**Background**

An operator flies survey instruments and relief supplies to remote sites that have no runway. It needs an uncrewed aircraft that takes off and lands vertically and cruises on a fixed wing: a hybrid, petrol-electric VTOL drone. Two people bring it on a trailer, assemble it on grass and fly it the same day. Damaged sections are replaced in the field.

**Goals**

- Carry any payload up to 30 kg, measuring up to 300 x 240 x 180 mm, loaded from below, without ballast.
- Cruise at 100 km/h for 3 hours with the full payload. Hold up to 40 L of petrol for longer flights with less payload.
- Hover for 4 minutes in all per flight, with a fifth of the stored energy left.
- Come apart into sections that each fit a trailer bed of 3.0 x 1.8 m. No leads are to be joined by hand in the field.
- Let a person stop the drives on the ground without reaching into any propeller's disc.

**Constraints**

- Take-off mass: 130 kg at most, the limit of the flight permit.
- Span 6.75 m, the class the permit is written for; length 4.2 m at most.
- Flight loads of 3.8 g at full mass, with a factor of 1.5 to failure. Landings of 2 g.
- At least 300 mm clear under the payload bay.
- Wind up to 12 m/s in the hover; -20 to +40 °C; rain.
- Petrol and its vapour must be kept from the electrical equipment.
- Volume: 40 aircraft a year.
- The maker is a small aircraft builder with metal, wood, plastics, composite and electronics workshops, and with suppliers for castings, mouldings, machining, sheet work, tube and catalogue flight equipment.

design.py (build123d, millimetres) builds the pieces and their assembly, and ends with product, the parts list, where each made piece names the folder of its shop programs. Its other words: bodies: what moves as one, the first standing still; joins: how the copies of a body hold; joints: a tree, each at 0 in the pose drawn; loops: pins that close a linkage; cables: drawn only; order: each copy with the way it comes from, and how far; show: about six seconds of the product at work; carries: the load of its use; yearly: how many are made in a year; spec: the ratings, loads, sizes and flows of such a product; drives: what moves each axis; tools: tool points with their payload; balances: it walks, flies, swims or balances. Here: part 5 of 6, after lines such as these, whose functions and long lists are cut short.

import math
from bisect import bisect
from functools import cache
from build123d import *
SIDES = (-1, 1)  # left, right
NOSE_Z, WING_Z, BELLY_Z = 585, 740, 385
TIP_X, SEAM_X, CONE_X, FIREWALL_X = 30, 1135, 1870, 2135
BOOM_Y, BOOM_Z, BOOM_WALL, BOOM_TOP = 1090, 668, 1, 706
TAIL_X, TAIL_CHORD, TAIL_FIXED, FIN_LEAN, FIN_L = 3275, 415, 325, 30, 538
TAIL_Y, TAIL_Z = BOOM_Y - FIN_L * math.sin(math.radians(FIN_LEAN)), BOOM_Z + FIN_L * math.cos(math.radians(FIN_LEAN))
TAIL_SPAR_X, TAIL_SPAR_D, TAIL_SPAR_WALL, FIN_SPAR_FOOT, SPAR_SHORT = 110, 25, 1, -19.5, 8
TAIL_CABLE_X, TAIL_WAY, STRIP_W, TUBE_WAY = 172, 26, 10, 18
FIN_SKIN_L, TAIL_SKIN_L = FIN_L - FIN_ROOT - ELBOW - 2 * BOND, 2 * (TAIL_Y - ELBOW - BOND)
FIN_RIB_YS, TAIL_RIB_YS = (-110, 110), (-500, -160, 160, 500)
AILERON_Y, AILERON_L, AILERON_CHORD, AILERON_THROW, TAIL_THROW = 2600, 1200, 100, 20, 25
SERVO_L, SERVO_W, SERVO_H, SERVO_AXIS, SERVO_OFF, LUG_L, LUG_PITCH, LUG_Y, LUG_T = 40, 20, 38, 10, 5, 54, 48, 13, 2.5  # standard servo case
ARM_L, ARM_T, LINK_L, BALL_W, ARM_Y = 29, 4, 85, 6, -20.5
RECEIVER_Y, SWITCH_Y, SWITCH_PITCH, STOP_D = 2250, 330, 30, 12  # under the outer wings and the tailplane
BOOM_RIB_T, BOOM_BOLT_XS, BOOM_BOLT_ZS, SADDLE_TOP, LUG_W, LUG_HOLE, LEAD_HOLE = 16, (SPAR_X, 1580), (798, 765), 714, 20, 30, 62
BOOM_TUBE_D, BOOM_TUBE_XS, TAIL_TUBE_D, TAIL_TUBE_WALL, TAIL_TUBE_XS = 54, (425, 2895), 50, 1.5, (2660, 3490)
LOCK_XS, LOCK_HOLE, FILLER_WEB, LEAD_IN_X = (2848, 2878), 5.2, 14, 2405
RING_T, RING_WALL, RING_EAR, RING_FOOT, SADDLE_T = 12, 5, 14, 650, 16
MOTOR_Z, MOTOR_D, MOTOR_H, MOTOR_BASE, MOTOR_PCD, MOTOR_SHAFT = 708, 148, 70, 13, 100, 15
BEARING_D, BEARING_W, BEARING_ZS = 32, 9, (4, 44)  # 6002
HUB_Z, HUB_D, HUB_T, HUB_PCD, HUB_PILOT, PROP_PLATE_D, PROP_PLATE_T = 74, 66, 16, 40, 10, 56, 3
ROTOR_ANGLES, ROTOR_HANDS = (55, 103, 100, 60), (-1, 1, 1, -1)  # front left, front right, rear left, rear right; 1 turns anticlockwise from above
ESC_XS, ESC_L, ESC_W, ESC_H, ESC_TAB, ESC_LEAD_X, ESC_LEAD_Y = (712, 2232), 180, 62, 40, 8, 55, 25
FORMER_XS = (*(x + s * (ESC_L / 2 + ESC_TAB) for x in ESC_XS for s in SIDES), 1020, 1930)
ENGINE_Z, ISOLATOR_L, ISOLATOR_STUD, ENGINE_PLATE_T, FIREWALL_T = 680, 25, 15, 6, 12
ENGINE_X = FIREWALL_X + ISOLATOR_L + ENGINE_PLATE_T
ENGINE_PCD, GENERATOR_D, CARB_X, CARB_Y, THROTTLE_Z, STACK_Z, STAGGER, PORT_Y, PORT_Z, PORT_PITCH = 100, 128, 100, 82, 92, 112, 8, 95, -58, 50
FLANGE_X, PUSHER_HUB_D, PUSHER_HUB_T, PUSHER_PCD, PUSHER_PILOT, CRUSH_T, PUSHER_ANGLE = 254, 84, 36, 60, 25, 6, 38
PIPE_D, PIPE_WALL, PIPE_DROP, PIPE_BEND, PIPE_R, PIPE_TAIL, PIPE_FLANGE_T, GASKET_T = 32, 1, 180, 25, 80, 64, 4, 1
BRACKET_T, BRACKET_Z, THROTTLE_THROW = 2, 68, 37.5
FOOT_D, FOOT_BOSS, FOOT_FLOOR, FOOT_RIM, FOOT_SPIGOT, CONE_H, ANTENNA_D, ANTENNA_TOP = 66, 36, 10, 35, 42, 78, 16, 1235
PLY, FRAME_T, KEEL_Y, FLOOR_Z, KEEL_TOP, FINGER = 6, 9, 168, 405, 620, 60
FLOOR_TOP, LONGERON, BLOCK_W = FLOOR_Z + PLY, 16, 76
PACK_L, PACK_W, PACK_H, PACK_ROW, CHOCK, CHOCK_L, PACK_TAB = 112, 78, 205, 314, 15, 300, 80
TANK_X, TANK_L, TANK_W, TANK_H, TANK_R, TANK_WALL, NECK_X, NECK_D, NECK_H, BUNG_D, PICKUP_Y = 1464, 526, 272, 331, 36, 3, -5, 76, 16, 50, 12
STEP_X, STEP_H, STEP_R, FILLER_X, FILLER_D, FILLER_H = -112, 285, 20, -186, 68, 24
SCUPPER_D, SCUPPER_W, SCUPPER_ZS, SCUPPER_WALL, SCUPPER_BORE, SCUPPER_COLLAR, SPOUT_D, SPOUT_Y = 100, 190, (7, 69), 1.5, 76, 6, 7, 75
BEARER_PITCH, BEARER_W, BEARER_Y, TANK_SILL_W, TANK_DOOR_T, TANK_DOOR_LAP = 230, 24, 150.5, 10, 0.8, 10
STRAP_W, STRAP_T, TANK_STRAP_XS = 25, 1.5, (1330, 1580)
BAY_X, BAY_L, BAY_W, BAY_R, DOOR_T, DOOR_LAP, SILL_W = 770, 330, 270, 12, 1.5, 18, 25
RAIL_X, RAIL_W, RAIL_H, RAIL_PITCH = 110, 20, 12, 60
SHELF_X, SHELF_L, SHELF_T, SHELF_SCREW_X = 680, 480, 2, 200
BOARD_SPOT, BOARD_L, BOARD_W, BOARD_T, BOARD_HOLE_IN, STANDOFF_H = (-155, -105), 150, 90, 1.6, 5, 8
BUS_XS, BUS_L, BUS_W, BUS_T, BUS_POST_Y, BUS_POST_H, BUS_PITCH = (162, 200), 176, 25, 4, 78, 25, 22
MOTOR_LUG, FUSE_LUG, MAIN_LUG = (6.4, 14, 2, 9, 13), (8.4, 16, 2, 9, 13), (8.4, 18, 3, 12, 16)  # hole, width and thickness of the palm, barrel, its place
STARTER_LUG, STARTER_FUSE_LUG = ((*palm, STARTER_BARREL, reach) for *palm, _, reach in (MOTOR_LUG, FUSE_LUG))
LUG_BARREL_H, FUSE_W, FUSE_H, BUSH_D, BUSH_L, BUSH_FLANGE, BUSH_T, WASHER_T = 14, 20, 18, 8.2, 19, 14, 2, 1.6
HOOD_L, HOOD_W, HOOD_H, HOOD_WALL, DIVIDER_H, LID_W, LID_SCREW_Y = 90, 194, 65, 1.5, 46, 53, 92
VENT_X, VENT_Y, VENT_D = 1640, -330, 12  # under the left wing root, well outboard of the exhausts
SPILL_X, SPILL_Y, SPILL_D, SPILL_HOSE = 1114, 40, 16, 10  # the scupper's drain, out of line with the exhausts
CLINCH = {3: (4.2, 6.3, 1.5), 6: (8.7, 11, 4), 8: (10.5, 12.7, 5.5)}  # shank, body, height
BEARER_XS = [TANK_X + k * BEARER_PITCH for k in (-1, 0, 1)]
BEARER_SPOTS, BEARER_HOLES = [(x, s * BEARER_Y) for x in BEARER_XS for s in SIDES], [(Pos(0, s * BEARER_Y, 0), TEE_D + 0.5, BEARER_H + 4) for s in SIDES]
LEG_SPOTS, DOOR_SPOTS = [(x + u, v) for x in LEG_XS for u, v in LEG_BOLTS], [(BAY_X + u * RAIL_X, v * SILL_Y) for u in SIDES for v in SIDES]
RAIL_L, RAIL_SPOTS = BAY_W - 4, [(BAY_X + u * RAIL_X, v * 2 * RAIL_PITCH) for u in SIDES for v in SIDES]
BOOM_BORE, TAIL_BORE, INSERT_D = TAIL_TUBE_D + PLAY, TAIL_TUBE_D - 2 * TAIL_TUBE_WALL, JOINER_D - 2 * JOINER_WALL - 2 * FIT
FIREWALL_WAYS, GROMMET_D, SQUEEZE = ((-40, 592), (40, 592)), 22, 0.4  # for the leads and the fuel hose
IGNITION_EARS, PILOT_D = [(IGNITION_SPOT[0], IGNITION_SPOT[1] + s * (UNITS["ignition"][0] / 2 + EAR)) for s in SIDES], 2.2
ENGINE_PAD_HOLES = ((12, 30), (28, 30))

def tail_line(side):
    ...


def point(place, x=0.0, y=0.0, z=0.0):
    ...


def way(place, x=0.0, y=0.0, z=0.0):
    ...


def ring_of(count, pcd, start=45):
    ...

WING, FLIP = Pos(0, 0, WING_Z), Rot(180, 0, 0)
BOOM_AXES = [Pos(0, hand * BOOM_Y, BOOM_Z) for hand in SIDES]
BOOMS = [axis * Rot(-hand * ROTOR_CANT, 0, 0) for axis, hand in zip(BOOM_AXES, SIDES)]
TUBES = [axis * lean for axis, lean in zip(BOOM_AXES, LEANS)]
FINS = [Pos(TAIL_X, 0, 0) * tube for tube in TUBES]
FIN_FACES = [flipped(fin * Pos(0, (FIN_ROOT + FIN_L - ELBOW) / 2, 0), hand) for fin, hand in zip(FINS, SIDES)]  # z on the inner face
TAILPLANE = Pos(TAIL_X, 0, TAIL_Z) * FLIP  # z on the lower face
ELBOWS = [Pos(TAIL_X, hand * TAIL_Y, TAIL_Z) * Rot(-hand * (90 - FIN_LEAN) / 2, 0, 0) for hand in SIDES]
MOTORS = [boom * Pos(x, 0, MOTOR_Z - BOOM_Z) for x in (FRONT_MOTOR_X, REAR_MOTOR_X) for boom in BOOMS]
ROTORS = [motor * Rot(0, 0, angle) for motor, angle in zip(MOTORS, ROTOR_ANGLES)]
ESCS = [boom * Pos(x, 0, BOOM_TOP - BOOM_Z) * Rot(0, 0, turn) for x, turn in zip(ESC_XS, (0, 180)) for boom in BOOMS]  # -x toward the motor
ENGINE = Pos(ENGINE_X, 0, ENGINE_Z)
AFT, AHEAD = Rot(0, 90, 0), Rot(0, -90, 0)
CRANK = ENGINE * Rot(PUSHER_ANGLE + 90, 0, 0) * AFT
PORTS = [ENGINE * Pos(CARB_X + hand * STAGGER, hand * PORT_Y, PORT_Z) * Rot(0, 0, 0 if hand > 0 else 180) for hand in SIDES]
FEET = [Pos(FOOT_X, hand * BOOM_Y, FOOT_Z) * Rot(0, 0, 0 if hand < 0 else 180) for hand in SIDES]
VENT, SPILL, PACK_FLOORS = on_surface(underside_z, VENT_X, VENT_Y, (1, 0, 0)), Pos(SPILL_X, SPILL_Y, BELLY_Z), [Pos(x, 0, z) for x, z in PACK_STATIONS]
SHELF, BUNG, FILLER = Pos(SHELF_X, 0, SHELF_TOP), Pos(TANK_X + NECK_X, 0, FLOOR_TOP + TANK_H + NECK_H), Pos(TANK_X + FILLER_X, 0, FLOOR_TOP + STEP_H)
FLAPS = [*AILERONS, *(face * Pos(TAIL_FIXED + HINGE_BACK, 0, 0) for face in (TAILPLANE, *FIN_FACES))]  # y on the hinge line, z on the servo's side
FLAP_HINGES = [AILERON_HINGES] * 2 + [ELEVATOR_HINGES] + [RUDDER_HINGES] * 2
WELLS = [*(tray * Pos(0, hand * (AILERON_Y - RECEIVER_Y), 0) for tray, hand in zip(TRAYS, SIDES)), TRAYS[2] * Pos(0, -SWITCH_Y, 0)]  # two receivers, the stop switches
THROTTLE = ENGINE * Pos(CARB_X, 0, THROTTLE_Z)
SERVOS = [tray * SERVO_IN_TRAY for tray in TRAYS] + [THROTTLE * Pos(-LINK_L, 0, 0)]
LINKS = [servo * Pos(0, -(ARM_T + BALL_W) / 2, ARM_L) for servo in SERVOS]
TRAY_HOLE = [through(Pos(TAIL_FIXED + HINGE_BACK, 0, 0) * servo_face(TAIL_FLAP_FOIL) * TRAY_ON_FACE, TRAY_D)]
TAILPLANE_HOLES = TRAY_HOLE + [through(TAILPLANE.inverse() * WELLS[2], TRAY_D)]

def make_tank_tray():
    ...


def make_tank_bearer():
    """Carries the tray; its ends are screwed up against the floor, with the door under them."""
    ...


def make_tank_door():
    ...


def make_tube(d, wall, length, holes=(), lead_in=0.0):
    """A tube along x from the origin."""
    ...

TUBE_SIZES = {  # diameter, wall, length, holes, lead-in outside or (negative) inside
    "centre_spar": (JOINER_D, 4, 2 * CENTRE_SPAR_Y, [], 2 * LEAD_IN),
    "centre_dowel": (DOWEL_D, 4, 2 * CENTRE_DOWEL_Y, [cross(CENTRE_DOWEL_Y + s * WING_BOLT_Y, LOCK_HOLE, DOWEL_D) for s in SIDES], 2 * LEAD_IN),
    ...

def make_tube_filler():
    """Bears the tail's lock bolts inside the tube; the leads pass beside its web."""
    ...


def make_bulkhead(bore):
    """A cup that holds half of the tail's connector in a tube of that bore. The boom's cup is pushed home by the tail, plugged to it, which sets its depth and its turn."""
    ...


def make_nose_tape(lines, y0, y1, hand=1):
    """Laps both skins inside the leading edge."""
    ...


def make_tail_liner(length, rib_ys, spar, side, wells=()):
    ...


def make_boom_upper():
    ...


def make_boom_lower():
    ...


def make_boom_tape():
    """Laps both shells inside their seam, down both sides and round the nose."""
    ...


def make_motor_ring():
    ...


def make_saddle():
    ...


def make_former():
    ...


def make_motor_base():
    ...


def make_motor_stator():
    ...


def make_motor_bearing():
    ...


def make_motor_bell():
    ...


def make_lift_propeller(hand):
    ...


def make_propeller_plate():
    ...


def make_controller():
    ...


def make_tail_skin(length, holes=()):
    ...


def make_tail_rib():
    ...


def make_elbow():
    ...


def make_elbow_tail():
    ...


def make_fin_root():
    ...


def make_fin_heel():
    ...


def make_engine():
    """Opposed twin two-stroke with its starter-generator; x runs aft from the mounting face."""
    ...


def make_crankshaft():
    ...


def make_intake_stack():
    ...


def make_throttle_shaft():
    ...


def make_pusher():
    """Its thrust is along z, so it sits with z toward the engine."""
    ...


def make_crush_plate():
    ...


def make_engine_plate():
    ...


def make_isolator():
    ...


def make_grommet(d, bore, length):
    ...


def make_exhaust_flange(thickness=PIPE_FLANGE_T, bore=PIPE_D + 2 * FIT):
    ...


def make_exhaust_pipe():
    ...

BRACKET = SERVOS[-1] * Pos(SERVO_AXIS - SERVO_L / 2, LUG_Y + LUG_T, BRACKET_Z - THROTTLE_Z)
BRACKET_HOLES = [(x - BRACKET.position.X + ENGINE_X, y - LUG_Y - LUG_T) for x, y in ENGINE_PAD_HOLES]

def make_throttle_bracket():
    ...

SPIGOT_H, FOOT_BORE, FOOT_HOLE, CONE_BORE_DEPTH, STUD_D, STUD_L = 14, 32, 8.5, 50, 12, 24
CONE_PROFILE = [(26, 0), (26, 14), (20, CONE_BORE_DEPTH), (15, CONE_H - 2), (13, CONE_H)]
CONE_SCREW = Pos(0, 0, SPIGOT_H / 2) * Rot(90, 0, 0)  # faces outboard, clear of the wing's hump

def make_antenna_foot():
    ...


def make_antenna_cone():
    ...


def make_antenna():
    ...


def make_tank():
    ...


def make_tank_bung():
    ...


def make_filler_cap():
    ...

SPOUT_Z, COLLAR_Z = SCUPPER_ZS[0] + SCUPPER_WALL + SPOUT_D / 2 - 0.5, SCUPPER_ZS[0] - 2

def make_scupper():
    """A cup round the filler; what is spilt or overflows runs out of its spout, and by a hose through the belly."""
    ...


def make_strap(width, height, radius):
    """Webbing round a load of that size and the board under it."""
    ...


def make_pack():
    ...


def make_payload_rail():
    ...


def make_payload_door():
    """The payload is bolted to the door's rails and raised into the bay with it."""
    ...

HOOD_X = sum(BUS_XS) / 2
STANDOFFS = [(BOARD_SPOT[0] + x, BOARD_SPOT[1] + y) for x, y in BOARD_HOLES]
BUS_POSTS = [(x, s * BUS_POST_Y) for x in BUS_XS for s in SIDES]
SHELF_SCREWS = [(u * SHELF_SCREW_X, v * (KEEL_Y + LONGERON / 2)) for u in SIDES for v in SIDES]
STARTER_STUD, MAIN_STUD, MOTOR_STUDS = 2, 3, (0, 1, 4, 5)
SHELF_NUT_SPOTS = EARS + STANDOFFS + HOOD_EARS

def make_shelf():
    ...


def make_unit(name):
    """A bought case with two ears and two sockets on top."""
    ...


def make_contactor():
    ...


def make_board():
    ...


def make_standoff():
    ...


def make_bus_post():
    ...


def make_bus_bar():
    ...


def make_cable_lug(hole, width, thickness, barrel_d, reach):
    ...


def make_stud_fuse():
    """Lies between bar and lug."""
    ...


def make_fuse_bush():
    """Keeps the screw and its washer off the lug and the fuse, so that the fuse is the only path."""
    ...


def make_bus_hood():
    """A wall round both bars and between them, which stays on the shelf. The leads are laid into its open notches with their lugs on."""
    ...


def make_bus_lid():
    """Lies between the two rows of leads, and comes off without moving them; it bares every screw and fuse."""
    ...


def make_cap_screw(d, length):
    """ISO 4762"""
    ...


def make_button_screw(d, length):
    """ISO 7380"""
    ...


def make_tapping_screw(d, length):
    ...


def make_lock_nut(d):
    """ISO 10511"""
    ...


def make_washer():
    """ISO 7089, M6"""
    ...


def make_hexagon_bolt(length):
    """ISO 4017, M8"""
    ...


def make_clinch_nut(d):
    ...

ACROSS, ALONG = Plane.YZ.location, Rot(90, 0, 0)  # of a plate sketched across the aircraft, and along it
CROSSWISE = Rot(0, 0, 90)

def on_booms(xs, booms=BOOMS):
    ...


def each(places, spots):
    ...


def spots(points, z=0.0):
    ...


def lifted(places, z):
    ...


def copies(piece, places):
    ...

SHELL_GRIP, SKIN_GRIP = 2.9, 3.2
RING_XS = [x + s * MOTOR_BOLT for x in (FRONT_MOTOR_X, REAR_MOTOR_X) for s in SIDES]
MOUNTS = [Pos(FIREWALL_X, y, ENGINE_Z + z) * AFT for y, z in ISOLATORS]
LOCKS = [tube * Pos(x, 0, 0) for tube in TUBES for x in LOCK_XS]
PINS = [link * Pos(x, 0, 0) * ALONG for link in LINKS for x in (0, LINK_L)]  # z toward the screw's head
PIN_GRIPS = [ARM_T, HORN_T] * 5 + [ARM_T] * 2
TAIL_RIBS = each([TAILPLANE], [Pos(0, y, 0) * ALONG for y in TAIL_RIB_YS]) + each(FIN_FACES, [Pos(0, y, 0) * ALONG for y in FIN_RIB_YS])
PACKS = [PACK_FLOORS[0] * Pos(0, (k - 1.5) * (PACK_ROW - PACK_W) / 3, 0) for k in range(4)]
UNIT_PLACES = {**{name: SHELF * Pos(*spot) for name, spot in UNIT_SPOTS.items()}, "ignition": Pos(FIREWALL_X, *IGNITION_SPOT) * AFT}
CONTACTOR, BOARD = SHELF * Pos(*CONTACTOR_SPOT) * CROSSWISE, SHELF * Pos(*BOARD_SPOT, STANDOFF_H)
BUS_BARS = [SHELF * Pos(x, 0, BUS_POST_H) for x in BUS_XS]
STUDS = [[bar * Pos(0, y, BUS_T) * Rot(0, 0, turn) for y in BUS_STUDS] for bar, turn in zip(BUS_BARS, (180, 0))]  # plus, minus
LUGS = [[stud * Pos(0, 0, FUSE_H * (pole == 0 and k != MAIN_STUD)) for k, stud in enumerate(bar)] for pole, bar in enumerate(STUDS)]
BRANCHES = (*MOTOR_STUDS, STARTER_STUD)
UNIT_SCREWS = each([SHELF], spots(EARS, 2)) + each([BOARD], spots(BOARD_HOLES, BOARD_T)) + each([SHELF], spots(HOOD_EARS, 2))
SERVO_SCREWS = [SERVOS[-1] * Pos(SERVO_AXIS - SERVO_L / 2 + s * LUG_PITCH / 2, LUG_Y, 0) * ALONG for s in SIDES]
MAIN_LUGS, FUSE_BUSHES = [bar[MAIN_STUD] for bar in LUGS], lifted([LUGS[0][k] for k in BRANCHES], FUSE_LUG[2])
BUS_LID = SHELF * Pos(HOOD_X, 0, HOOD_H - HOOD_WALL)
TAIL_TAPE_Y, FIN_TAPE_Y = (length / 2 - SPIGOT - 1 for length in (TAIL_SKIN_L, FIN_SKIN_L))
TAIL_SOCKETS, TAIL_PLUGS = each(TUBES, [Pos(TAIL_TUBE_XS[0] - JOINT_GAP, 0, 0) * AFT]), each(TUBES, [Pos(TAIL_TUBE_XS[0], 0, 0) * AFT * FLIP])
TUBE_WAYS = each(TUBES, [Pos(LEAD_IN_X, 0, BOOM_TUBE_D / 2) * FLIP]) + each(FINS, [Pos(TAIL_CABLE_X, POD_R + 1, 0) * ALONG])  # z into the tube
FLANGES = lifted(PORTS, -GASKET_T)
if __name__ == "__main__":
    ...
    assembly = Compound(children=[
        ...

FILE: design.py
        *copies(make_cap_screw(3, 16), each(PINS, [Pos(0, 0, BALL_W / 2)])),  # Link screw
        *copies(make_lock_nut(3), [pin * Pos(0, 0, -BALL_W / 2 - grip) * FLIP for pin, grip in zip(PINS, PIN_GRIPS)]),  # Link nut

        *copies(make_tube(*TUBE_SIZES["boom_tube"]), each(TUBES, [Pos(BOOM_TUBE_XS[0], 0, 0)])),  # Boom tube
        *copies(make_bulkhead(BOOM_BORE), TAIL_SOCKETS),  # Boom bulkhead
        *copies(make_grommet(TUBE_WAY, TUBE_WAY - 4, 8), TUBE_WAYS),  # Tube grommet
        *copies(make_motor_ring(), on_booms(RING_XS)),  # Motor ring
        *copies(make_saddle(), on_booms(BOOM_BOLT_XS, BOOM_AXES)),  # Saddle
        *copies(make_former(), on_booms(FORMER_XS)),  # Former
        *copies(make_boom_upper(), BOOMS),  # Boom upper shell
        *copies(make_boom_lower(), BOOMS),  # Boom lower shell
        *copies(make_boom_tape(), BOOMS),  # Boom tape
        *copies(make_cap_screw(8, 100), [Pos(BOOM_BOLT_XS[0], hand * BOOM_Y, BOOM_BOLT_ZS[0]) for hand in SIDES]),  # Front boom bolt
        *copies(make_cap_screw(8, 65), [Pos(BOOM_BOLT_XS[1], hand * BOOM_Y, BOOM_BOLT_ZS[1]) for hand in SIDES]),  # Rear boom bolt
        *copies(make_motor_base(), MOTORS),  # Motor base
        *copies(make_motor_stator(), MOTORS),  # Motor stator
        *copies(make_motor_bearing(), each(MOTORS, [Pos(0, 0, z) for z in BEARING_ZS])),  # Motor bearing
        *copies(make_motor_bell(), ROTORS),  # Motor bell
        *copies(make_cap_screw(6, 70), each(lifted(MOTORS, RING_FOOT - MOTOR_Z), each(ring_of(4, MOTOR_PCD), [FLIP]))),  # Motor screw
        *copies(make_lift_propeller(-1), lifted(ROTORS[::3], HUB_Z)),  # Clockwise propeller
        *copies(make_lift_propeller(1), lifted(ROTORS[1:3], HUB_Z)),  # Anticlockwise propeller
        *copies(make_propeller_plate(), lifted(ROTORS, HUB_Z + HUB_T)),  # Propeller plate
        *copies(make_cap_screw(5, 30), each(lifted(ROTORS, HUB_Z + HUB_T + PROP_PLATE_T), ring_of(4, HUB_PCD))),  # Propeller screw
        *copies(make_controller(), ESCS),  # Motor controller
        *copies(make_tapping_screw(4.2, 13), each(ESCS, [Pos(s * (ESC_L / 2 + ESC_TAB), 0, 3) for s in SIDES])),  # Tapping screw
        *copies(make_antenna_foot(), FEET),  # Antenna foot
        *copies(make_cap_screw(8, 25), lifted(FEET, FOOT_FLOOR)),  # Foot screw
        *copies(make_antenna_cone(), lifted(FEET, FOOT_RIM)),  # Antenna cone
        *copies(make_button_screw(4, 10), each(lifted(FEET, FOOT_RIM), [CONE_SCREW * Pos(0, 0, CONE_PROFILE[0][0])])),  # Cone screw
        *copies(make_antenna(), lifted(FEET, FOOT_RIM + CONE_H)),  # Antenna

        *copies(make_tube(*TUBE_SIZES["tail_tube"]), each(TUBES, [Pos(TAIL_TUBE_XS[0], 0, 0)])),  # Tail tube
        *copies(make_bulkhead(TAIL_BORE), TAIL_PLUGS),  # Tail bulkhead
        *copies(make_tube_filler(), each(TUBES, [Pos(sum(LOCK_XS) / 2, 0, 0)])),  # Tube filler
        *copies(make_cap_screw(5, 65), each(LOCKS, [Pos(0, 0, BOOM_TUBE_D / 2)])),  # Lock bolt
        *copies(make_lock_nut(5), each(LOCKS, [Pos(0, 0, -BOOM_TUBE_D / 2) * FLIP])),  # Lock nut
        *copies(make_fin_root(), FINS),  # Fin root
        *copies(make_fin_heel(), FINS),  # Fin heel
        *copies(make_tube(*TUBE_SIZES["fin_spar"]), each(FINS, [Pos(TAIL_SPAR_X, FIN_SPAR_FOOT, 0) * CROSSWISE])),  # Fin spar
        *copies(make_tail_skin(FIN_SKIN_L, TRAY_HOLE), FIN_FACES),  # Fin inner skin
        *copies(make_tail_skin(FIN_SKIN_L), each(FIN_FACES, [FLIP])),  # Fin outer skin
        *copies(make_nose_tape(tail_line, -FIN_TAPE_Y, FIN_TAPE_Y), FIN_FACES),  # Fin tape
        *copies(make_tail_liner(FIN_SKIN_L, FIN_RIB_YS, "rudder_spar", 1), FIN_FACES),  # Fin inner liner
        *copies(make_tail_liner(FIN_SKIN_L, FIN_RIB_YS, "rudder_spar", -1), FIN_FACES),  # Fin outer liner
        *copies(make_tail_rib(), TAIL_RIBS),  # Tail rib
        *copies(make_elbow(), ELBOWS),  # Elbow
        *copies(make_elbow_tail(), ELBOWS),  # Elbow tail
        Pos(TAIL_X + TAIL_SPAR_X, SPAR_SHORT - TAIL_Y, TAIL_Z) * CROSSWISE * make_tube(*TUBE_SIZES["tail_spar"]),  # Tail spar
        TAILPLANE * make_tail_skin(TAIL_SKIN_L, TAILPLANE_HOLES),  # Tailplane lower skin
        TAILPLANE * FLIP * make_tail_skin(TAIL_SKIN_L),  # Tailplane upper skin
        TAILPLANE * make_nose_tape(tail_line, -TAIL_TAPE_Y, TAIL_TAPE_Y),  # Tailplane tape
        TAILPLANE * make_tail_liner(TAIL_SKIN_L, TAIL_RIB_YS, "elevator_spar", 1, WELLS[2:]),  # Tailplane lower liner
        TAILPLANE * make_tail_liner(TAIL_SKIN_L, TAIL_RIB_YS, "elevator_spar", -1, WELLS[2:]),  # Tailplane upper liner

        *copies(make_grommet(GROMMET_D, GROMMET_D - 6, FIREWALL_T), [Pos(FIREWALL_X - FIREWALL_T, y, z) * AFT for y, z in FIREWALL_WAYS]),  # Grommet
        *copies(make_isolator(), MOUNTS),  # Isolator
        Pos(ENGINE_X - ENGINE_PLATE_T, 0, ENGINE_Z) * ACROSS * make_engine_plate(),  # Engine plate
        *copies(make_cap_screw(8, 20), each([ENGINE * AHEAD], lifted(ring_of(4, ENGINE_PCD), ENGINE_PLATE_T))),  # Engine screw
        *copies(make_hexagon_bolt(14), each(MOUNTS, [Pos(0, 0, ISOLATOR_L + ENGINE_PLATE_T)])),  # Isolator screw
        UNIT_PLACES["ignition"] * make_unit("ignition"),  # Ignition unit
        *copies(make_tapping_screw(2.9, 13), [Pos(FIREWALL_X + 2, *ear) * AFT for ear in IGNITION_EARS]),  # Ignition screw
        ENGINE * make_engine(),  # Engine
        CRANK * make_crankshaft(),  # Crankshaft
        *copies(make_intake_stack(), [ENGINE * Pos(CARB_X, hand * CARB_Y, STACK_Z) for hand in SIDES]),  # Intake stack
        THROTTLE * make_throttle_shaft(),  # Throttle shaft
        BRACKET * make_throttle_bracket(),  # Throttle bracket
        *copies(make_cap_screw(4, 10), each([BRACKET], spots(BRACKET_HOLES, BRACKET_T))),  # Bracket screw
        *copies(make_cap_screw(3, 10), SERVO_SCREWS),  # Servo screw
        *copies(make_lock_nut(3), each(SERVO_SCREWS, [Pos(0, 0, -LUG_T - BRACKET_T) * FLIP])),  # Servo nut
        *copies(make_exhaust_flange(GASKET_T, PIPE_D - 2 * PIPE_WALL), PORTS),  # Exhaust gasket
        *copies(make_exhaust_flange(), FLANGES),  # Exhaust flange
        *copies(make_exhaust_pipe(), FLANGES),  # Exhaust pipe
        *copies(make_cap_screw(6, 16), each(FLANGES, [Pos(s * PORT_PITCH / 2, 0, -PIPE_FLANGE_T) * FLIP for s in SIDES])),  # Exhaust screw
        CRANK * Pos(0, 0, FLANGE_X + PUSHER_HUB_T) * FLIP * make_pusher(),  # Pusher propeller
        CRANK * Pos(0, 0, FLANGE_X + PUSHER_HUB_T) * make_crush_plate(),  # Crush plate
        *copies(make_cap_screw(8, 55), each([CRANK], lifted(ring_of(6, PUSHER_PCD, 0), FLANGE_X + PUSHER_HUB_T + CRUSH_T))),  # Pusher screw

        Pos(TANK_X, 0, FLOOR_TOP) * make_tank(),  # Tank
        BUNG * make_tank_bung(),  # Tank bung
        FILLER * Pos(0, 0, FILLER_H) * make_filler_cap(),  # Filler cap
        FILLER * make_scupper(),  # Scupper
        FILLER * Pos(0, 0, COLLAR_Z + SCUPPER_COLLAR) * FLIP * make_grommet(SCUPPER_BORE, FILLER_D - 4 * SQUEEZE, SCUPPER_COLLAR),  # Scupper grommet
        SPILL * make_grommet(SPILL_D, SPILL_HOSE, 5),  # Drain grommet
        VENT * make_grommet(VENT_D, 6, 5),  # Vent grommet
        Pos(TANK_STRAP_XS[0], 0, FLOOR_TOP) * make_strap(TANK_W, STEP_H, TANK_R),  # Step strap
        Pos(TANK_STRAP_XS[1], 0, FLOOR_TOP) * make_strap(TANK_W, TANK_H, TANK_R),  # Tank strap
        Pos(TANK_X, 0, FLOOR_Z) * make_tank_tray(),  # Tank tray
        *copies(make_tank_bearer(), [Pos(x, 0, FLOOR_Z) for x in BEARER_XS]),  # Tank bearer
        Pos(0, 0, BELLY_Z) * make_tank_door(),  # Tank door
        *copies(make_pack(), PACKS),  # Lift pack
        PACK_FLOORS[0] * make_strap(PACK_ROW, PACK_H, 4),  # Pack strap
        Pos(0, 0, BELLY_Z) * make_payload_door(),  # Payload door
        *copies(make_button_screw(8, 30), each(spots(DOOR_SPOTS, BELLY_Z - DOOR_T) + spots(BEARER_SPOTS, BELLY_Z - TANK_DOOR_T), [FLIP])),  # Door screw
        *copies(make_payload_rail(), [Pos(BAY_X + s * RAIL_X, 0, BELLY_Z) for s in SIDES]),  # Payload rail
        *copies(make_button_screw(6, 12), each(spots(RAIL_SPOTS, BELLY_Z - DOOR_T), [FLIP])),  # Rail bolt
        SHELF * make_shelf(),  # Shelf
        *copies(make_tapping_screw(2.9, 13), each([SHELF], spots(SHELF_SCREWS))),  # Shelf screw
        *copies(make_clinch_nut(3), each([SHELF], each(spots(SHELF_NUT_SPOTS, -SHELF_T), [FLIP]))),  # Shelf nut
        UNIT_PLACES["autopilot"] * make_unit("autopilot"),  # Autopilot
        UNIT_PLACES["radio"] * make_unit("radio"),  # Radio
        UNIT_PLACES["backup"] * make_unit("backup"),  # Backup pack
        UNIT_PLACES["regulator"] * make_unit("regulator"),  # Regulator
        UNIT_PLACES["fuse"] * make_unit("fuse"),  # Main fuse
        UNIT_PLACES["sensor"] * make_unit("sensor"),  # Power sensor
        CONTACTOR * make_contactor(),  # Contactor
        *copies(make_standoff(), each([SHELF], spots(STANDOFFS))),  # Standoff
        BOARD * make_board(),  # Servo board
        *copies(make_cap_screw(3, 6), UNIT_SCREWS),  # Unit screw
        *copies(make_bus_post(), each([SHELF], spots(BUS_POSTS))),  # Bus post
        *copies(make_bus_bar(), BUS_BARS),  # Bus bar
        *copies(make_cap_screw(6, 10), each([SHELF], each(spots(BUS_POSTS, -SHELF_T), [FLIP]) + spots(BUS_POSTS, BUS_POST_H + BUS_T))),  # Bus screw
        *copies(make_stud_fuse(), [STUDS[0][k] for k in MOTOR_STUDS]),  # Motor fuse
        STUDS[0][STARTER_STUD] * make_stud_fuse(),  # Starter fuse
        *copies(make_cable_lug(*FUSE_LUG), [LUGS[0][k] for k in MOTOR_STUDS]),  # Fuse lug
        LUGS[0][STARTER_STUD] * make_cable_lug(*STARTER_FUSE_LUG),  # Starter fuse lug
        *copies(make_cable_lug(*MOTOR_LUG), [LUGS[1][k] for k in MOTOR_STUDS]),  # Cable lug
        LUGS[1][STARTER_STUD] * make_cable_lug(*STARTER_LUG),  # Starter lug
        *copies(make_cable_lug(*MAIN_LUG), MAIN_LUGS),  # Main lug
        *copies(make_fuse_bush(), FUSE_BUSHES),  # Fuse bush
        *copies(make_washer(), lifted(FUSE_BUSHES, BUSH_T)),  # Fuse washer
        *copies(make_cap_screw(6, 35), lifted(FUSE_BUSHES, BUSH_T + WASHER_T)),  # Fuse screw
        *copies(make_cap_screw(6, 12), lifted([LUGS[1][k] for k in BRANCHES], MOTOR_LUG[2])),  # Lug screw
        *copies(make_clinch_nut(6), [bar[k] * Pos(0, 0, -BUS_T) * FLIP for bar in STUDS for k in BRANCHES]),  # Bar nut
        *copies(make_cap_screw(8, 16), lifted(MAIN_LUGS, MAIN_LUG[2])),  # Main screw
        *copies(make_clinch_nut(8), each(MAIN_LUGS, [Pos(0, 0, -BUS_T) * FLIP])),  # Main nut
        SHELF * Pos(HOOD_X, 0, 0) * make_bus_hood(),  # Bus hood
        BUS_LID * make_bus_lid(),  # Bus lid
        *copies(make_tapping_screw(2.9, 9.5), [BUS_LID * Pos(0, s * LID_SCREW_Y, HOOD_WALL) for s in SIDES]),  # Lid screw
    ])


# ---------------------------------------------------------------- the product

def of(name, *numbers):
    return [f"{name}-{n}" for n in numbers]


def run(name, first, count):
    return of(name, *range(first, first + count))


def made(material, finish, *names):
    return {name: {"folder": name.lower().replace(" ", "_"), "material": material, "finish": finish} for name in names}


def bought(name, material, finish, grams, threads=(), **words):
    return {"bought": name, "material": material, "finish": finish, "grams": grams, **({"threads": list(threads)} if threads else {}), **words}


def tapped(d, places, depth, male=False):
    """Coarse threads that run from each place along its -z."""
    pitch = {3: 0.5, 4: 0.7, 5: 0.8, 6: 1, 8: 1.25, 12: 1.75}[d]
    return [{"male": male, "d": d, "pitch": pitch, "from": point(p), "to": point(p, z=-depth)} for p in places]


def joined(how, firsts, seconds):
    return [[a, b, how] for a in firsts for b in seconds]


def liner_of(skin_copy):
    return skin_copy.replace("skin", "liner")


def cloth_of(skin_copy):
    return skin_copy.replace("skin", "cloth")


def put(names, source=None, travel=None, **words):
    return {"put": [names] if isinstance(names, str) else names, **({"from": source, "travel": travel} if source else {}), **words}


def group(name, steps, source, travel):
    return [{"group": name, "steps": steps}, put("@" + name, source, travel)]


ABOVE, BELOW, FRONT, BEHIND = (0, 0, 1), (0, 0, -1), (-1, 0, 0), (1, 0, 0)
SHELL, COAT, BLACK, CARBON = "#e2e3e5 plastic", "#e2e3e5 paint", "black plastic", "#1c1d20 plastic"
PANELS = ("inner", "middle", "outer")
HANDS, CORNERS = ("Left", "Right"), ("front left", "front right", "rear left", "rear right")
SURFACES = ("left aileron", "right aileron", "elevator", "left rudder", "right rudder", "throttle")
FLAP_COPIES = ("Aileron-1", "Aileron-2", "Elevator-1", "Rudder-1", "Rudder-2", "Throttle shaft-1")
STRIP_COPIES = ("Aileron spar-1", "Aileron spar-2", "Elevator spar-1", "Rudder spar-1", "Rudder spar-2")
FLAP_SKINS = [(f"{kind} {near} skin-{n}", f"{kind} {far} skin-{n}") for kind, near, far, ns in (("Aileron", "lower", "upper", (1, 2)), ("Elevator", "lower", "upper", (1,)), ("Rudder", "inner", "outer", (1, 2))) for n in ns]
FLAP_CORES, HORN_BLOCKS = [name.replace("-", " core-") for name in FLAP_COPIES[:5]], run("Aileron horn block", 1, 2) + run("Tail horn block", 1, 3)
PROPELLERS = ("Clockwise propeller-1", "Anticlockwise propeller-1", "Anticlockwise propeller-2", "Clockwise propeller-2")
OUTER_RIBS = ("First rib", "Second rib", "Third rib", "Fourth rib", "Fifth rib")
THROWS = [AILERON_THROW] * 2 + [TAIL_THROW] * 3 + [THROTTLE_THROW]
MOTOR, ENGINE_UNIT = "brushless outrunner lift motor 150 mm 100 V 11 kW", "two-stroke twin petrol motor 274 cc 16.4 kW with 600 W starter-generator"
SERVO, HINGE, LATCH = "digital servo 40 x 20 mm 12-17 V 7 N m 0.15 s", "pinned point hinge 4.8 mm", "toggle latch 43 x 16 with safety catch and keeper"
LINER, FOAM, TAPE = "rigid foam sheet 8 mm 32 kg/m3, scored, glass-faced on one side", "two-part rigid polyurethane foam 32 kg/m3, poured", "glass fibre tape, laid in epoxy"

UNIT_NAMES = {"Autopilot": ("autopilot 5 V 3 W with two supply inputs and airspeed sensor", 150), "Radio": ("command and telemetry radio 9-28 V 5 W", 120),
              "Backup pack": ("hard-case Li-ion pack 4S 14.4 V 4.2 Ah 45 A with protection and thermistor", 380), "Regulator": ("starter-generator controller with 16.8 V 35 A regulator and 4S charger", 420),
              "Main fuse": ("fuse 400 A 125 V in a covered holder", 130), "Power sensor": ("battery monitor 125 V 600 A, Hall sensor and cell taps, covered", 110)}


def hinge_numbers(k):
    first = 1 + sum(len(ys) for ys in FLAP_HINGES[:k])
    return range(first, first + len(FLAP_HINGES[k]))


PIECES = {
    **made("ASA", SHELL, "Nose deck", "Canopy", "Centre deck", "Top hatch", "Tail cone", "Boom upper shell", "Boom lower shell", "Fin inner skin", "Fin outer skin", "Tailplane lower skin", "Tailplane upper skin",
           *(name[:-2] for k in (0, 2, 3) for name in FLAP_SKINS[k]), *(f"{hand} {shell}" for hand in HANDS for shell in ("nose hull", "root underside")),
           *(f"{hand} {panel} {face} skin" for hand in HANDS for panel in PANELS for face in ("upper", "lower"))),
    # What petrol can reach in the tank's bay has a coat of two-part polyurethane
    **made("ASA", COAT, "Centre hull"),
    **made("PA12", COAT, "Scupper", "Nose tip", "Left wing tip", "Right wing tip", "Left tip tail", "Right tip tail", "Fin root", "Fin heel", "Elbow", "Elbow tail"),
    **made("PA12", "white plastic", "Servo tray", "Well", "Former", "Tube filler", "Boom bulkhead", "Tail bulkhead", "Socket seat", "Plug seat", "Bus hood", "Bus lid"),
    **made("plywood", "plywood", "Pack floor", "Nose frame", "Hatch rail", "Side rib", "Mid rib", "Box rib", *OUTER_RIBS, "Tail rib", "Spar doubler", "Stub doubler", "Root doubler"),
    **made("plywood", "varnished plywood", "Floor", "Keel", "Front frame", "Mid frame", "Rear frame", "Tank tray", "Tank bearer"),
    **made("plywood", COAT, "Firewall", "Vapour wall", "Stub rib", "Root rib", "End rib", "Joint rib", "Bay rib"),
    **made("spruce", "spruce", "Longeron", "Pack chock", "Bay sill"),
    **made("spruce", "varnished spruce", "Tank chock", "Side chock", "Tank sill"),
    **made("ash", "varnished ash", "Leg block"),
    **made("spruce", COAT, "Aileron spar", "Elevator spar", "Rudder spar"),
    **made("cedar", COAT, "Aileron", "Elevator", "Rudder"),
    **made("aluminium 6061-T6", "aluminium", "Rear spar", "Joiner plug", "Motor ring", "Saddle", "Splice link", "Bolt block", "Payload rail", "Shelf", "Crush plate",
           "Aileron horn block", "Tail horn block"),
    **made("aluminium 6061-T6", "black anodised aluminium", "Antenna foot", "Propeller plate", "Engine plate"),
    **made("aluminium 7075-T6", "aluminium", "Boom rib"),
    **made("aluminium 7075-T6", COAT, "Leg bow", "Payload door"),
    **made("aluminium 5052-H32", COAT, "Servo cover", "Receiver cover", "Switch cover", "Tank door"),
    **made("aluminium 5052-H32", "aluminium", "Horn", "Throttle bracket", "Latch pad"),
    **made("stainless steel 304", "stainless steel", "Exhaust flange", "Exhaust pipe"),
    **made("acetal (POM)", "white plastic", "Antenna cone"),
    **made("HDPE", "white plastic", "Tank"),
    **made("copper", "copper", "Bus bar"),
    **made("FR4", "green plastic", "Servo board"),

    # The carbon tubes are stock sizes, cut to length; their cross holes are drilled through the fittings at assembly, and a glass ply keeps them from the aluminium
    "Centre spar": bought("carbon fibre tube 55 x 47 x 1530", "carbon fibre", CARBON, 1520),
    "Centre dowel": bought("carbon fibre tube 16 x 8 x 940", "carbon fibre", CARBON, 220),
    "Outer dowel": bought("carbon fibre tube 16 x 10 x 595", "carbon fibre", CARBON, 110),
    "Outer spar": bought("carbon fibre tube 40 x 36 x 2065", "carbon fibre", CARBON, 770),
    "Spar sleeve": bought("telescoping carbon fibre tube 60 x 55.4 x 818", "carbon fibre", CARBON, 530),
    "Wing joiner": bought("carbon fibre tube 55 x 51 x 895", "carbon fibre", CARBON, 460),
    "Joiner insert": bought("carbon fibre tube 50.8 x 45.2 x 260", "carbon fibre", CARBON, 170),
    "Boom tube": bought("telescoping carbon fibre tube 54 x 50.4 x 2470", "carbon fibre", CARBON, 1130),
    "Tail tube": bought("carbon fibre tube 50 x 47 x 830", "carbon fibre", CARBON, 290),
    "Fin spar": bought("carbon fibre tube 25 x 23 x 550", "carbon fibre", CARBON, 64),
    "Tail spar": bought("carbon fibre tube 25 x 23 x 1626", "carbon fibre", CARBON, 190),
    **{f"{name} liner": bought(LINER, "rigid polyurethane foam", "#e9e4d2 plastic", grams) for name, grams in (
        *((f"{hand} {panel}", grams) for hand in HANDS for panel, grams in (("inner upper", 159), ("inner lower", 149), ("middle upper", 89), ("middle lower", 80), ("outer upper", 202), ("outer lower", 189))),
        ("Tailplane upper", 187), ("Tailplane lower", 181), ("Fin outer", 52), ("Fin inner", 49), ("Canopy", 172), ("Hatch", 26))},
    **{name: bought(FOAM, "rigid polyurethane foam", SHELL, grams) for name, grams in (("Aileron core", 38), ("Elevator core", 29), ("Rudder core", 8), ("Left stub core", 88), ("Right stub core", 90))},
    **{f"{hand} inner {face} cloth": bought("carbon fibre cloth 200 g/m2, fibres at 45 degrees, laid in epoxy", "carbon fibre", CARBON, grams) for hand in HANDS for face, grams in (("upper", 194), ("lower", 184))},
    **{f"{hand} inner tape": bought("carbon fibre tape, fibres at 45 degrees, laid in epoxy", "carbon fibre", "black fabric", 7, flexible=True) for hand in HANDS},
    **{f"{hand} root cove": bought("light epoxy filler under glass fibre tape", "epoxy", COAT, 35) for hand in HANDS},
    **{f"{hand} {name}": bought(TAPE, "glass fibre", "white fabric", grams, flexible=True) for hand in HANDS for name, grams in (("chine tape", 10), ("outer tape", 20))},
    **{name: bought(TAPE, "glass fibre", "white fabric", grams, flexible=True) for name, grams in (("Keel tape", 5), ("Boom tape", 31), ("Tailplane tape", 15), ("Fin tape", 4))},
    "Canopy seal": bought("self-adhesive rubber strip 20 x 1.5", "rubber EPDM", "grey rubber", 88),
    "Motor base": bought(MOTOR, "aluminium", "black anodised aluminium", 480, tapped(6, lifted(ring_of(4, MOTOR_PCD), MOTOR_BASE), MOTOR_BASE)),
    "Motor stator": bought(MOTOR, "steel", "copper", 1400),
    "Motor bearing": bought(MOTOR, "steel", "steel", 30),
    "Motor bell": bought(MOTOR, "aluminium", "black anodised aluminium", 960, tapped(5, lifted(ring_of(4, HUB_PCD), HUB_Z), 14)),
    "Clockwise propeller": bought("carbon propeller 47 x 16 inch, clockwise", "carbon fibre", "#2a2d35 plastic", 450),
    "Anticlockwise propeller": bought("carbon propeller 47 x 16 inch, anticlockwise", "carbon fibre", "#2a2d35 plastic", 450),
    "Motor controller": bought("brushless motor controller 24S 105 V 200 A with plug-in leads", "aluminium", "black anodised aluminium", 800),
    "Engine": bought(ENGINE_UNIT, "aluminium", "#55565a paint", 6300, tapped(8, each([AHEAD], ring_of(4, ENGINE_PCD)), 18) + tapped(4, spots(ENGINE_PAD_HOLES, BRACKET_Z), 10)
                     + tapped(6, [Pos(CARB_X + hand * STAGGER + s * PORT_PITCH / 2, hand * PORT_Y, PORT_Z) * FLIP for hand in SIDES for s in SIDES], 16)),
    "Crankshaft": bought(ENGINE_UNIT, "steel", "steel", 1900, tapped(8, lifted(ring_of(6, PUSHER_PCD, 0), FLANGE_X), 15)),
    "Intake stack": bought(ENGINE_UNIT, "aluminium", "black anodised aluminium", 70),
    "Throttle shaft": bought(ENGINE_UNIT, "aluminium", "aluminium", 40),
    "Pusher propeller": bought("beech pusher propeller 32 x 14 inch", "beech", "#c9782e paint", 380),
    "Isolator": bought("rubber mount 30 x 25, M8 stud and M8 nut", "steel", "black rubber", 45,  # rubber between steel ends
                       tapped(8, [Pos()], ISOLATOR_STUD, True) + tapped(8, [Pos(0, 0, ISOLATOR_L)], 9)),
    "Tee nut": bought("tee nut M8 x 11, DIN 1624", "steel", "zinc steel", 7, tapped(8, [Pos(0, 0, 1.5)], 11)),
    "Exhaust gasket": bought("copper exhaust gasket 30 x 1, holes 50 apart", "copper", "copper", 19),
    "Grommet": bought("grommet 22 x 16 x 12", "rubber NBR", "black rubber", 3),
    "Frame grommet": bought("grommet 46 x 40 x 9", "rubber NBR", "black rubber", 6),  # packed with sealant round its leads
    "Tube grommet": bought("grommet 18 x 14 x 8", "rubber NBR", "black rubber", 2),
    "Vent grommet": bought("grommet 12 x 6 x 5", "rubber NBR", "black rubber", 1),
    "Drain grommet": bought("grommet 16 x 10 x 5", "rubber NBR", "black rubber", 1),
    "Scupper grommet": bought("grommet 76 x 66 x 6", "rubber NBR", "black rubber", 11),
    "Servo": bought(SERVO, "aluminium", "black anodised aluminium", 80),
    "Servo arm": bought(SERVO, "aluminium", "aluminium", 6),
    "Pushrod": bought("turnbuckle pushrod M3 x 85 with two ball links", "steel", "steel", 10),
    "Hinge fork": bought(HINGE, "PA6", "white plastic", 1),
    "Hinge blade": bought(HINGE, "PA6", "white plastic", 1),
    "Latch": bought(LATCH, "stainless steel", "blackened steel", 12),
    "Keeper": bought(LATCH, "stainless steel", "blackened steel", 2),
    "Power socket": bought("blind-mate panel socket, 4 floating poles 125 V 150 A, front release", "PA6", BLACK, 60),
    "Power plug": bought("blind-mate panel plug, 4 floating poles 125 V 150 A, front release", "PA6", BLACK, 60),
    "Signal socket": bought("blind-mate panel socket, 19 floating poles 5 A and coax, front release", "PA6", BLACK, 24),
    "Signal plug": bought("blind-mate panel plug, 19 floating poles 5 A and coax, front release", "PA6", BLACK, 24),
    "Boom socket": bought("blind-mate socket with side entry, 4 floating poles 125 V 150 A and 14 poles 5 A", "PA6", BLACK, 95),
    "Boom plug": bought("blind-mate plug with side entry, 4 floating poles 125 V 150 A and 14 poles 5 A", "PA6", BLACK, 95),
    "Airspeed probe": bought("pitot-static probe 8 x 140", "aluminium", "aluminium", 20),
    "Antenna": bought("glass fibre rod antenna 16 x 370, M12 stud", "glass fibre", "#303134 plastic", 90, tapped(STUD_D, [Pos()], STUD_L, True)),
    "Lift pack": bought("LiPo pack 6S 22 V 26 Ah 25 C with protection and thermistor", "LiPo", "#30343a plastic", 3500),
    "Tank bung": bought("expanding tank bung 50 with pickup, filter, cock, vent and level sender", "rubber FKM", "black rubber", 160),
    "Filler cap": bought("expanding filler cap 50 with lever", "rubber FKM", "black rubber", 60),
    **{name: bought("cam buckle strap 25 x 1250", "webbing", "black fabric", 70, flexible=True) for name in ("Step strap", "Tank strap")},
    "Pack strap": bought("cam buckle strap 25 x 1100", "webbing", "black fabric", 65, flexible=True),
    **{piece: bought(name, "ABS", BLACK, grams) for piece, (name, grams) in UNIT_NAMES.items()},
    "Satellite receiver": bought("GNSS receiver with compass 5 V 0.5 W", "ABS", BLACK, 50),
    "Ignition unit": bought("twin capacitor ignition unit 9-18 V 10 W with speed output", "aluminium", "black anodised aluminium", 170),
    "Contactor": bought("sealed contactor 500 A, 9-36 V coil, with precharge and terminal cover", "PA6", BLACK, 430),
    "Standoff": bought("hexagon spacer M3 x 8, male and female", "brass", "brass", 2, tapped(3, [Pos()], 5, True) + tapped(3, [Pos(0, 0, STANDOFF_H)], 6)),
    "Bus post": bought("insulating post 20 x 25, M6 both ends", "polyester", "#a8321e plastic", 20, tapped(6, [FLIP, Pos(0, 0, BUS_POST_H)], 10)),
    "Stop switch": bought("sealed toggle switch 24 V 15 A with locking lever, M12 bush", "PA6", BLACK, 30, [{**tapped(STOP_D, [FLIP], 10, True)[0], "pitch": 0.75}]),
    "Cable lug": bought("angled cable lug 16 mm2, M6", "copper", "tin", 10),
    "Main nut": bought("self-clinching nut M8", "steel", "zinc steel", 3, tapped(8, [Pos(0, 0, CLINCH[8][2])], CLINCH[8][2] + 0.9)),
    "Fuse lug": bought("angled cable lug 16 mm2, M8", "copper", "tin", 11),
    "Starter lug": bought("angled cable lug 4-6 mm2, M6", "copper", "tin", 7),
    "Starter fuse lug": bought("angled cable lug 4-6 mm2, M8", "copper", "tin", 8),
    "Main lug": bought("angled cable lug 35 mm2, M8", "copper", "tin", 22),
    "Motor fuse": bought("stud fuse 150 A 125 V, bore 8.4", "ceramic", "white plastic", 22),
    "Starter fuse": bought("stud fuse 50 A 125 V, bore 8.4", "ceramic", "white plastic", 22),
    "Fuse bush": bought("insulating shoulder bush for M6, 14 x 8.2 x 21", "glass epoxy laminate", "#c9c98a plastic", 1),
    # Screws that go into tapped metal, tee nuts or clinch nuts have a locking patch. The rivets are blind rivets, set from outside
    **{name: {"bought": size} for name, size in {
        "Leg bolt": "ISO7380 M8x35", "Door screw": "ISO7380 M8x30", "Shell rivet": f"RIVET 2.4x{SHELL_GRIP}", "Skin rivet": f"RIVET 2.4x{SKIN_GRIP}", "Cover screw": "TAPPING 2.9x9.5", "Horn screw": "ISO4762 M3x10",
        "Link screw": "ISO4762 M3x16", "Link nut": "ISO10511 M3", "Front boom bolt": "ISO4762 M8x100", "Rear boom bolt": "ISO4762 M8x65", "Foot screw": "ISO4762 M8x25", "Motor screw": "ISO4762 M6x70", "Propeller screw": "ISO4762 M5x30",
        "Tapping screw": "TAPPING 4.2x13", "Cone screw": "ISO7380 M4x10", "Lock bolt": "ISO4762 M5x65", "Lock nut": "ISO10511 M5", "Engine screw": "ISO4762 M8x20", "Isolator screw": "ISO4017 M8x14",
        "Bracket screw": "ISO4762 M4x10", "Servo screw": "ISO4762 M3x10", "Servo nut": "ISO10511 M3", "Exhaust screw": "ISO4762 M6x16", "Pusher screw": "ISO4762 M8x55", "Rail bolt": "ISO7380 M6x12",
        "Shelf screw": "TAPPING 2.9x13", "Shelf nut": "CLINCH M3", "Unit screw": "ISO4762 M3x6", "Bus screw": "ISO4762 M6x10", "Lug screw": "ISO4762 M6x12", "Fuse screw": "ISO4762 M6x35", "Bar nut": "CLINCH M6",
        "Fuse washer": "ISO7089 M6", "Lid screw": "TAPPING 2.9x9.5", "Main screw": "ISO4762 M8x16", "Wing bolt": "ISO4762 M5x35", "Receiver screw": "ISO4762 M3x8", "Receiver nut": "ISO10511 M3", "Ignition screw": "TAPPING 2.9x13", "Switch nut": "ISO4035 M12x0.75"}.items()}}

BODIES = {"airframe": ["Floor-1"], "pusher": ["Crankshaft-1", "Pusher propeller-1", "Crush plate-1", *run("Pusher screw", 1, 6)]}
JOINTS = [{"name": "pusher", "type": "hinge", "on": "airframe", "moves": "pusher", "at": point(CRANK, z=FLANGE_X), "axis": BEHIND}]  # anticlockwise from behind
DRIVES = [{"joint": "pusher", "by": ["Engine-1", "Crankshaft-1"], "rated": 21.7, "peak": 24, "speed": 43200}]
LOOPS = []
for k, corner in enumerate(CORNERS):
    name = f"{corner} rotor"
    BODIES[name] = [f"Motor bell-{k + 1}", PROPELLERS[k], f"Propeller plate-{k + 1}", *run("Propeller screw", 4 * k + 1, 4)]
    JOINTS.append({"name": name, "type": "hinge", "on": "airframe", "moves": name, "at": point(MOTORS[k], z=MOTOR_H / 2), "axis": way(MOTORS[k], z=ROTOR_HANDS[k])})
    DRIVES.append({"joint": name, "by": [f"Motor stator-{k + 1}", f"Motor bell-{k + 1}"], "rated": 20, "peak": 30, "speed": 21000})
for k, (name, pivot, throw) in enumerate(zip(SURFACES, [*FLAPS, THROTTLE], THROWS)):
    arm, rod, axis = f"{name} servo", f"{name} rod", way(pivot, y=1)
    BODIES[name] = [FLAP_COPIES[k], f"Link screw-{2 * k + 2}", f"Link nut-{2 * k + 2}"]
    BODIES[name] += [*FLAP_SKINS[k], FLAP_CORES[k], HORN_BLOCKS[k], f"Horn-{k + 1}", *run("Horn screw", 2 * k + 1, 2), *of("Hinge blade", *hinge_numbers(k))] if k < len(FLAPS) else []
    BODIES[arm], BODIES[rod] = [f"Servo arm-{k + 1}", f"Link screw-{2 * k + 1}", f"Link nut-{2 * k + 1}"], [f"Pushrod-{k + 1}"]
    JOINTS += [{"name": name, "type": "hinge", "on": "airframe", "moves": name, "at": point(pivot), "axis": axis, "range": [-throw, throw]},
               {"name": arm, "type": "hinge", "on": "airframe", "moves": arm, "at": point(SERVOS[k]), "axis": axis},
               {"name": rod, "type": "hinge", "on": arm, "moves": rod, "at": point(LINKS[k]), "axis": axis}]
    LOOPS.append({"between": [rod, name], "at": point(LINKS[k], LINK_L), "axis": axis})
    DRIVES.append({"joint": name, "by": [f"Servo-{k + 1}", f"Servo arm-{k + 1}"], "rated": 4, "peak": 6.8, "speed": 350})

KEELS, FRAMES = run("Keel", 1, 2), ["Nose frame-1", "Front frame-1", "Mid frame-1", "Rear frame-1", "Firewall-1"]
SPARS, SHELF_NUTS = ["Centre spar-1", "Centre dowel-1"], run("Shelf nut", 1, len(SHELF_NUT_SPOTS))
NOSE_HULLS, CHINE_TAPES, TAILPLANE_SKINS = [f"{hand} nose hull-1" for hand in HANDS], [f"{hand} chine tape-1" for hand in HANDS], ["Tailplane upper skin-1", "Tailplane lower skin-1"]
JOINS = [
    *joined("glue", KEELS, ["Floor-1", *FRAMES, *SPARS, *run("Pack floor", 1, 2), *run("Tank chock", 1, 2)]), *joined("glue", ["Floor-1"], run("Leg block", 1, 2) + run("Tank chock", 1, 2) + run("Bay sill", 1, 2)),
    *joined("glue", ["Pack floor-1"], run("Pack chock", 1, 2)), *joined("glue", ["Pack floor-2"], run("Pack chock", 3, 2)),
    *joined("glue", ["Vapour wall-1"], ["Front frame-1", "Floor-1", *KEELS]), ["Front frame-1", "Floor-1", "glue"], *joined("glue", run("Tank sill", 1, 2), ["Floor-1", "Centre hull-1"]),
    *joined("glue", run("Tank bearer", 1, 3), ["Tank tray-1"]), *joined("press", ["Scupper grommet-1"], ["Tank-1", "Scupper-1"]), ["Drain grommet-1", NOSE_HULLS[1], "press"],
    *joined("press", run("Frame grommet", 1, 2), ["Front frame-1"]), ["Canopy seal-1", "Nose deck-1", "glue"], ["Canopy liner-1", "Canopy-1", "glue"], ["Hatch liner-1", "Top hatch-1", "glue"],
    *joined("glue", SPARS, run("Hatch rail", 1, 2) + run("Spar doubler", 1, 2) + run("Side rib", 1, 2) + run("Stub doubler", 1, 2) + run("Stub rib", 1, 2)),
    *joined("glue", NOSE_HULLS, [*FRAMES[:2], "Nose tip-1", "Keel tape-1", "Leg block-1", "Centre hull-1"]), *joined("glue", ["Centre hull-1"], FRAMES[2:4]),
    *joined("glue", ["Nose deck-1"], [*FRAMES[:2], "Nose tip-1", *CHINE_TAPES]),
    *joined("glue", ["Centre deck-1"], ["Nose deck-1", "Centre hull-1", "Rear frame-1", *run("Hatch rail", 1, 2)]), *joined("glue", ["Tail cone-1"], FRAMES[3:]),
    ["Airspeed probe-1", "Nose tip-1", "glue"], *joined("press", run("Grommet", 1, 2) + run("Tee nut", 13, 4), ["Firewall-1"]), *joined("press", run("Tee nut", 1, 12) + run("Tee nut", 17, 6), ["Floor-1"]),
    *joined("press", SHELF_NUTS, ["Shelf-1"]), *joined("press", [*run("Bar nut", 1, 5), "Main nut-1"], ["Bus bar-1"]), *joined("press", [*run("Bar nut", 6, 5), "Main nut-2"], ["Bus bar-2"]),
    ["Vent grommet-1", "Left root underside-1", "press"],
    *joined("press", ["Tank bung-1", "Filler cap-1"], ["Tank-1"]),  # a screw or lever of their own swells the rubber in the neck
    *joined("tie", ["Step strap-1", "Tank strap-1"], ["Tank-1", "Tank tray-1"]), *joined("tie", ["Pack strap-1"], [*of("Lift pack", 1, 4), "Pack floor-1"]),  # drawn tight by their buckles
    *joined("glue", run("Tail rib", 1, 4), TAILPLANE_SKINS), *joined("glue", run("Tail rib", 2, 2), ["Tail spar-1"]),  # the spar slides in the outer ribs and the elbows, as the skins grow
    *joined("glue", ["Elevator spar-1", "Tailplane tape-1"], TAILPLANE_SKINS),
    *joined("glue", ["Servo tray-3", "Well-3"], ["Tailplane lower skin-1"]), *([name, liner_of(name), "glue"] for name in TAILPLANE_SKINS)]
for n, hand in enumerate(HANDS, 1):
    inner, middle, outer = ([f"{hand} {panel} {face} skin-1" for face in ("upper", "lower")] for panel in PANELS)
    fin, shells = [f"Fin outer skin-{n}", f"Fin inner skin-{n}"], [f"Boom upper shell-{n}", f"Boom lower shell-{n}"]
    inner_ribs, outer_ribs = [f"{rib}-{n}" for rib in ("Root rib", "Root doubler", "Mid rib", "Box rib", "End rib")], [f"{rib}-{n}" for rib in ("Joint rib", *OUTER_RIBS)]
    cloths, underside, stub_ribs = [*map(cloth_of, inner)], f"{hand} root underside-1", [f"{rib}-{n}" for rib in ("Side rib", "Stub doubler", "Stub rib")]
    JOINS += [
        [f"Longeron-{n}", f"Keel-{n}", "glue"], *joined("glue", [f"Side chock-{n}"], [f"Keel-{n}", "Floor-1"]), [f"Exhaust pipe-{n}", f"Exhaust flange-{n}", "weld"],
        *joined("glue", [underside, "Centre deck-1"], [*stub_ribs, f"{hand} stub core-1"]), [underside, "Centre deck-1", "glue"],
        *joined("glue", [f"{hand} root cove-1"], [underside, "Centre hull-1"]), [f"Side rib-{n}", "Centre hull-1", "glue"],
        *joined("glue", [f"Stub rib-{n}"], [f"Power socket-{n}", f"Signal socket-{n}"]), *joined("glue", [f"Root rib-{n}"], [f"Power plug-{n}", f"Signal plug-{n}"]),
        [f"End rib-{n}", f"Signal socket-{n + 2}", "glue"], [f"Joint rib-{n}", f"Signal plug-{n + 2}", "glue"],
        *joined("glue", [f"Spar sleeve-{n}", f"Rear spar-{n}"], [*inner_ribs, f"Boom rib-{n}"]), *joined("glue", cloths, inner_ribs),
        [f"Spar doubler-{n}", f"Keel-{n}", "glue"], [f"Stub doubler-{n}", f"Stub rib-{n}", "glue"], [f"Root doubler-{n}", f"Root rib-{n}", "glue"],
        *joined("glue", [NOSE_HULLS[n - 1]], [f"Bay sill-{n}", CHINE_TAPES[n - 1]]),
        *joined("glue", [f"Joiner insert-{n}"], [f"Wing joiner-{n}", f"Joiner plug-{n}"]), [f"Tube filler-{n}", f"Tail tube-{n}", "glue"],
        *joined("glue", [f"Boom bulkhead-{n}"], [f"Boom tube-{n}", f"Signal socket-{n + 4}"]), *joined("glue", [f"Tail bulkhead-{n}"], [f"Tail tube-{n}", f"Signal plug-{n + 4}"]),
        *joined("glue", [f"{hand} inner tape-1"], cloths), *joined("glue", [f"{hand} outer tape-1"], middle + outer), *joined("glue", [f"Fin tape-{n}"], fin),
        *([cloth_of(name), layer, "glue"] for name in inner for layer in (name, liner_of(name))),
        *([name, liner_of(name), "glue"] for name in middle + outer + fin), *([*map(liner_of, pair), "glue"] for pair in (inner, middle, outer)),  # upper and lower meet in the trailing edge
        [f"Well-{n}", outer[1], "glue"], *joined("glue", [f"Boom tape-{n}"], shells), *joined("glue", run("Latch pad", 2 * n - 1, 2), cloths[:1]),
        *joined("glue", of("Splice link", n, n + 2), [f"Wing joiner-{n}", f"Outer spar-{n}"]), [f"Bolt block-{n}", f"Rear spar-{n}", "glue"],
        *joined("glue", [f"Socket seat-{n}"], [f"Spar sleeve-{n}", f"Boom socket-{n}"]), *joined("glue", [f"Plug seat-{n}"], [f"Boom tube-{n}", f"Boom plug-{n}"]),
        [f"Tube grommet-{n}", f"Boom tube-{n}", "press"], [f"Tube grommet-{n + 2}", f"Fin root-{n}", "press"],
        *joined("glue", [f"Outer spar-{n}", f"Wing joiner-{n}", f"Outer dowel-{n}", f"Splice link-{n}"], outer_ribs[:1]), *joined("glue", middle, outer_ribs[:2]), *joined("glue", outer, outer_ribs[1:]),
        *joined("glue", outer, [f"Aileron spar-{n}", *run("Bay rib", 2 * n - 1, 2), f"{hand} wing tip-1"]), [f"{hand} tip tail-1", f"{hand} wing tip-1", "glue"], [f"Servo tray-{n}", outer[1], "glue"],
        *joined("glue", [f"Boom tube-{n}"], run("Motor ring", 4 * n - 3, 4) + run("Saddle", 2 * n - 1, 2) + run("Former", 6 * n - 5, 6)), *joined("glue", shells, run("Former", 6 * n - 5, 6)),
        *joined("glue", [f"Fin root-{n}"], [f"Tail tube-{n}", f"Fin heel-{n}", f"Fin spar-{n}", *fin]), *joined("glue", run("Tail rib", 2 * n + 3, 2), [f"Fin spar-{n}", *fin]),
        *joined("glue", [f"Rudder spar-{n}"], fin), [f"Servo tray-{n + 3}", fin[1], "glue"],
        *joined("glue", [f"Elbow-{n}"], [f"Elbow tail-{n}", f"Fin spar-{n}", *fin, *TAILPLANE_SKINS])]
for k in range(len(FLAPS)):
    JOINS += joined("glue", [STRIP_COPIES[k]], of("Hinge fork", *hinge_numbers(k))) + joined("glue", [FLAP_COPIES[k]], of("Hinge blade", *hinge_numbers(k)))
    JOINS += joined("glue", FLAP_SKINS[k], [FLAP_COPIES[k], FLAP_CORES[k], HORN_BLOCKS[k]]) + [[HORN_BLOCKS[k], FLAP_COPIES[k], "glue"], [f"Servo tray-{k + 1}", STRIP_COPIES[k], "glue"]]


def link_steps(k):
    near, far = way(LINKS[k], y=-1), way(LINKS[k], y=1)
    return [put(f"Pushrod-{k + 1}", near, 20), put(run("Link screw", 2 * k + 1, 2), near, 25), put(run("Link nut", 2 * k + 1, 2), far, 10)]
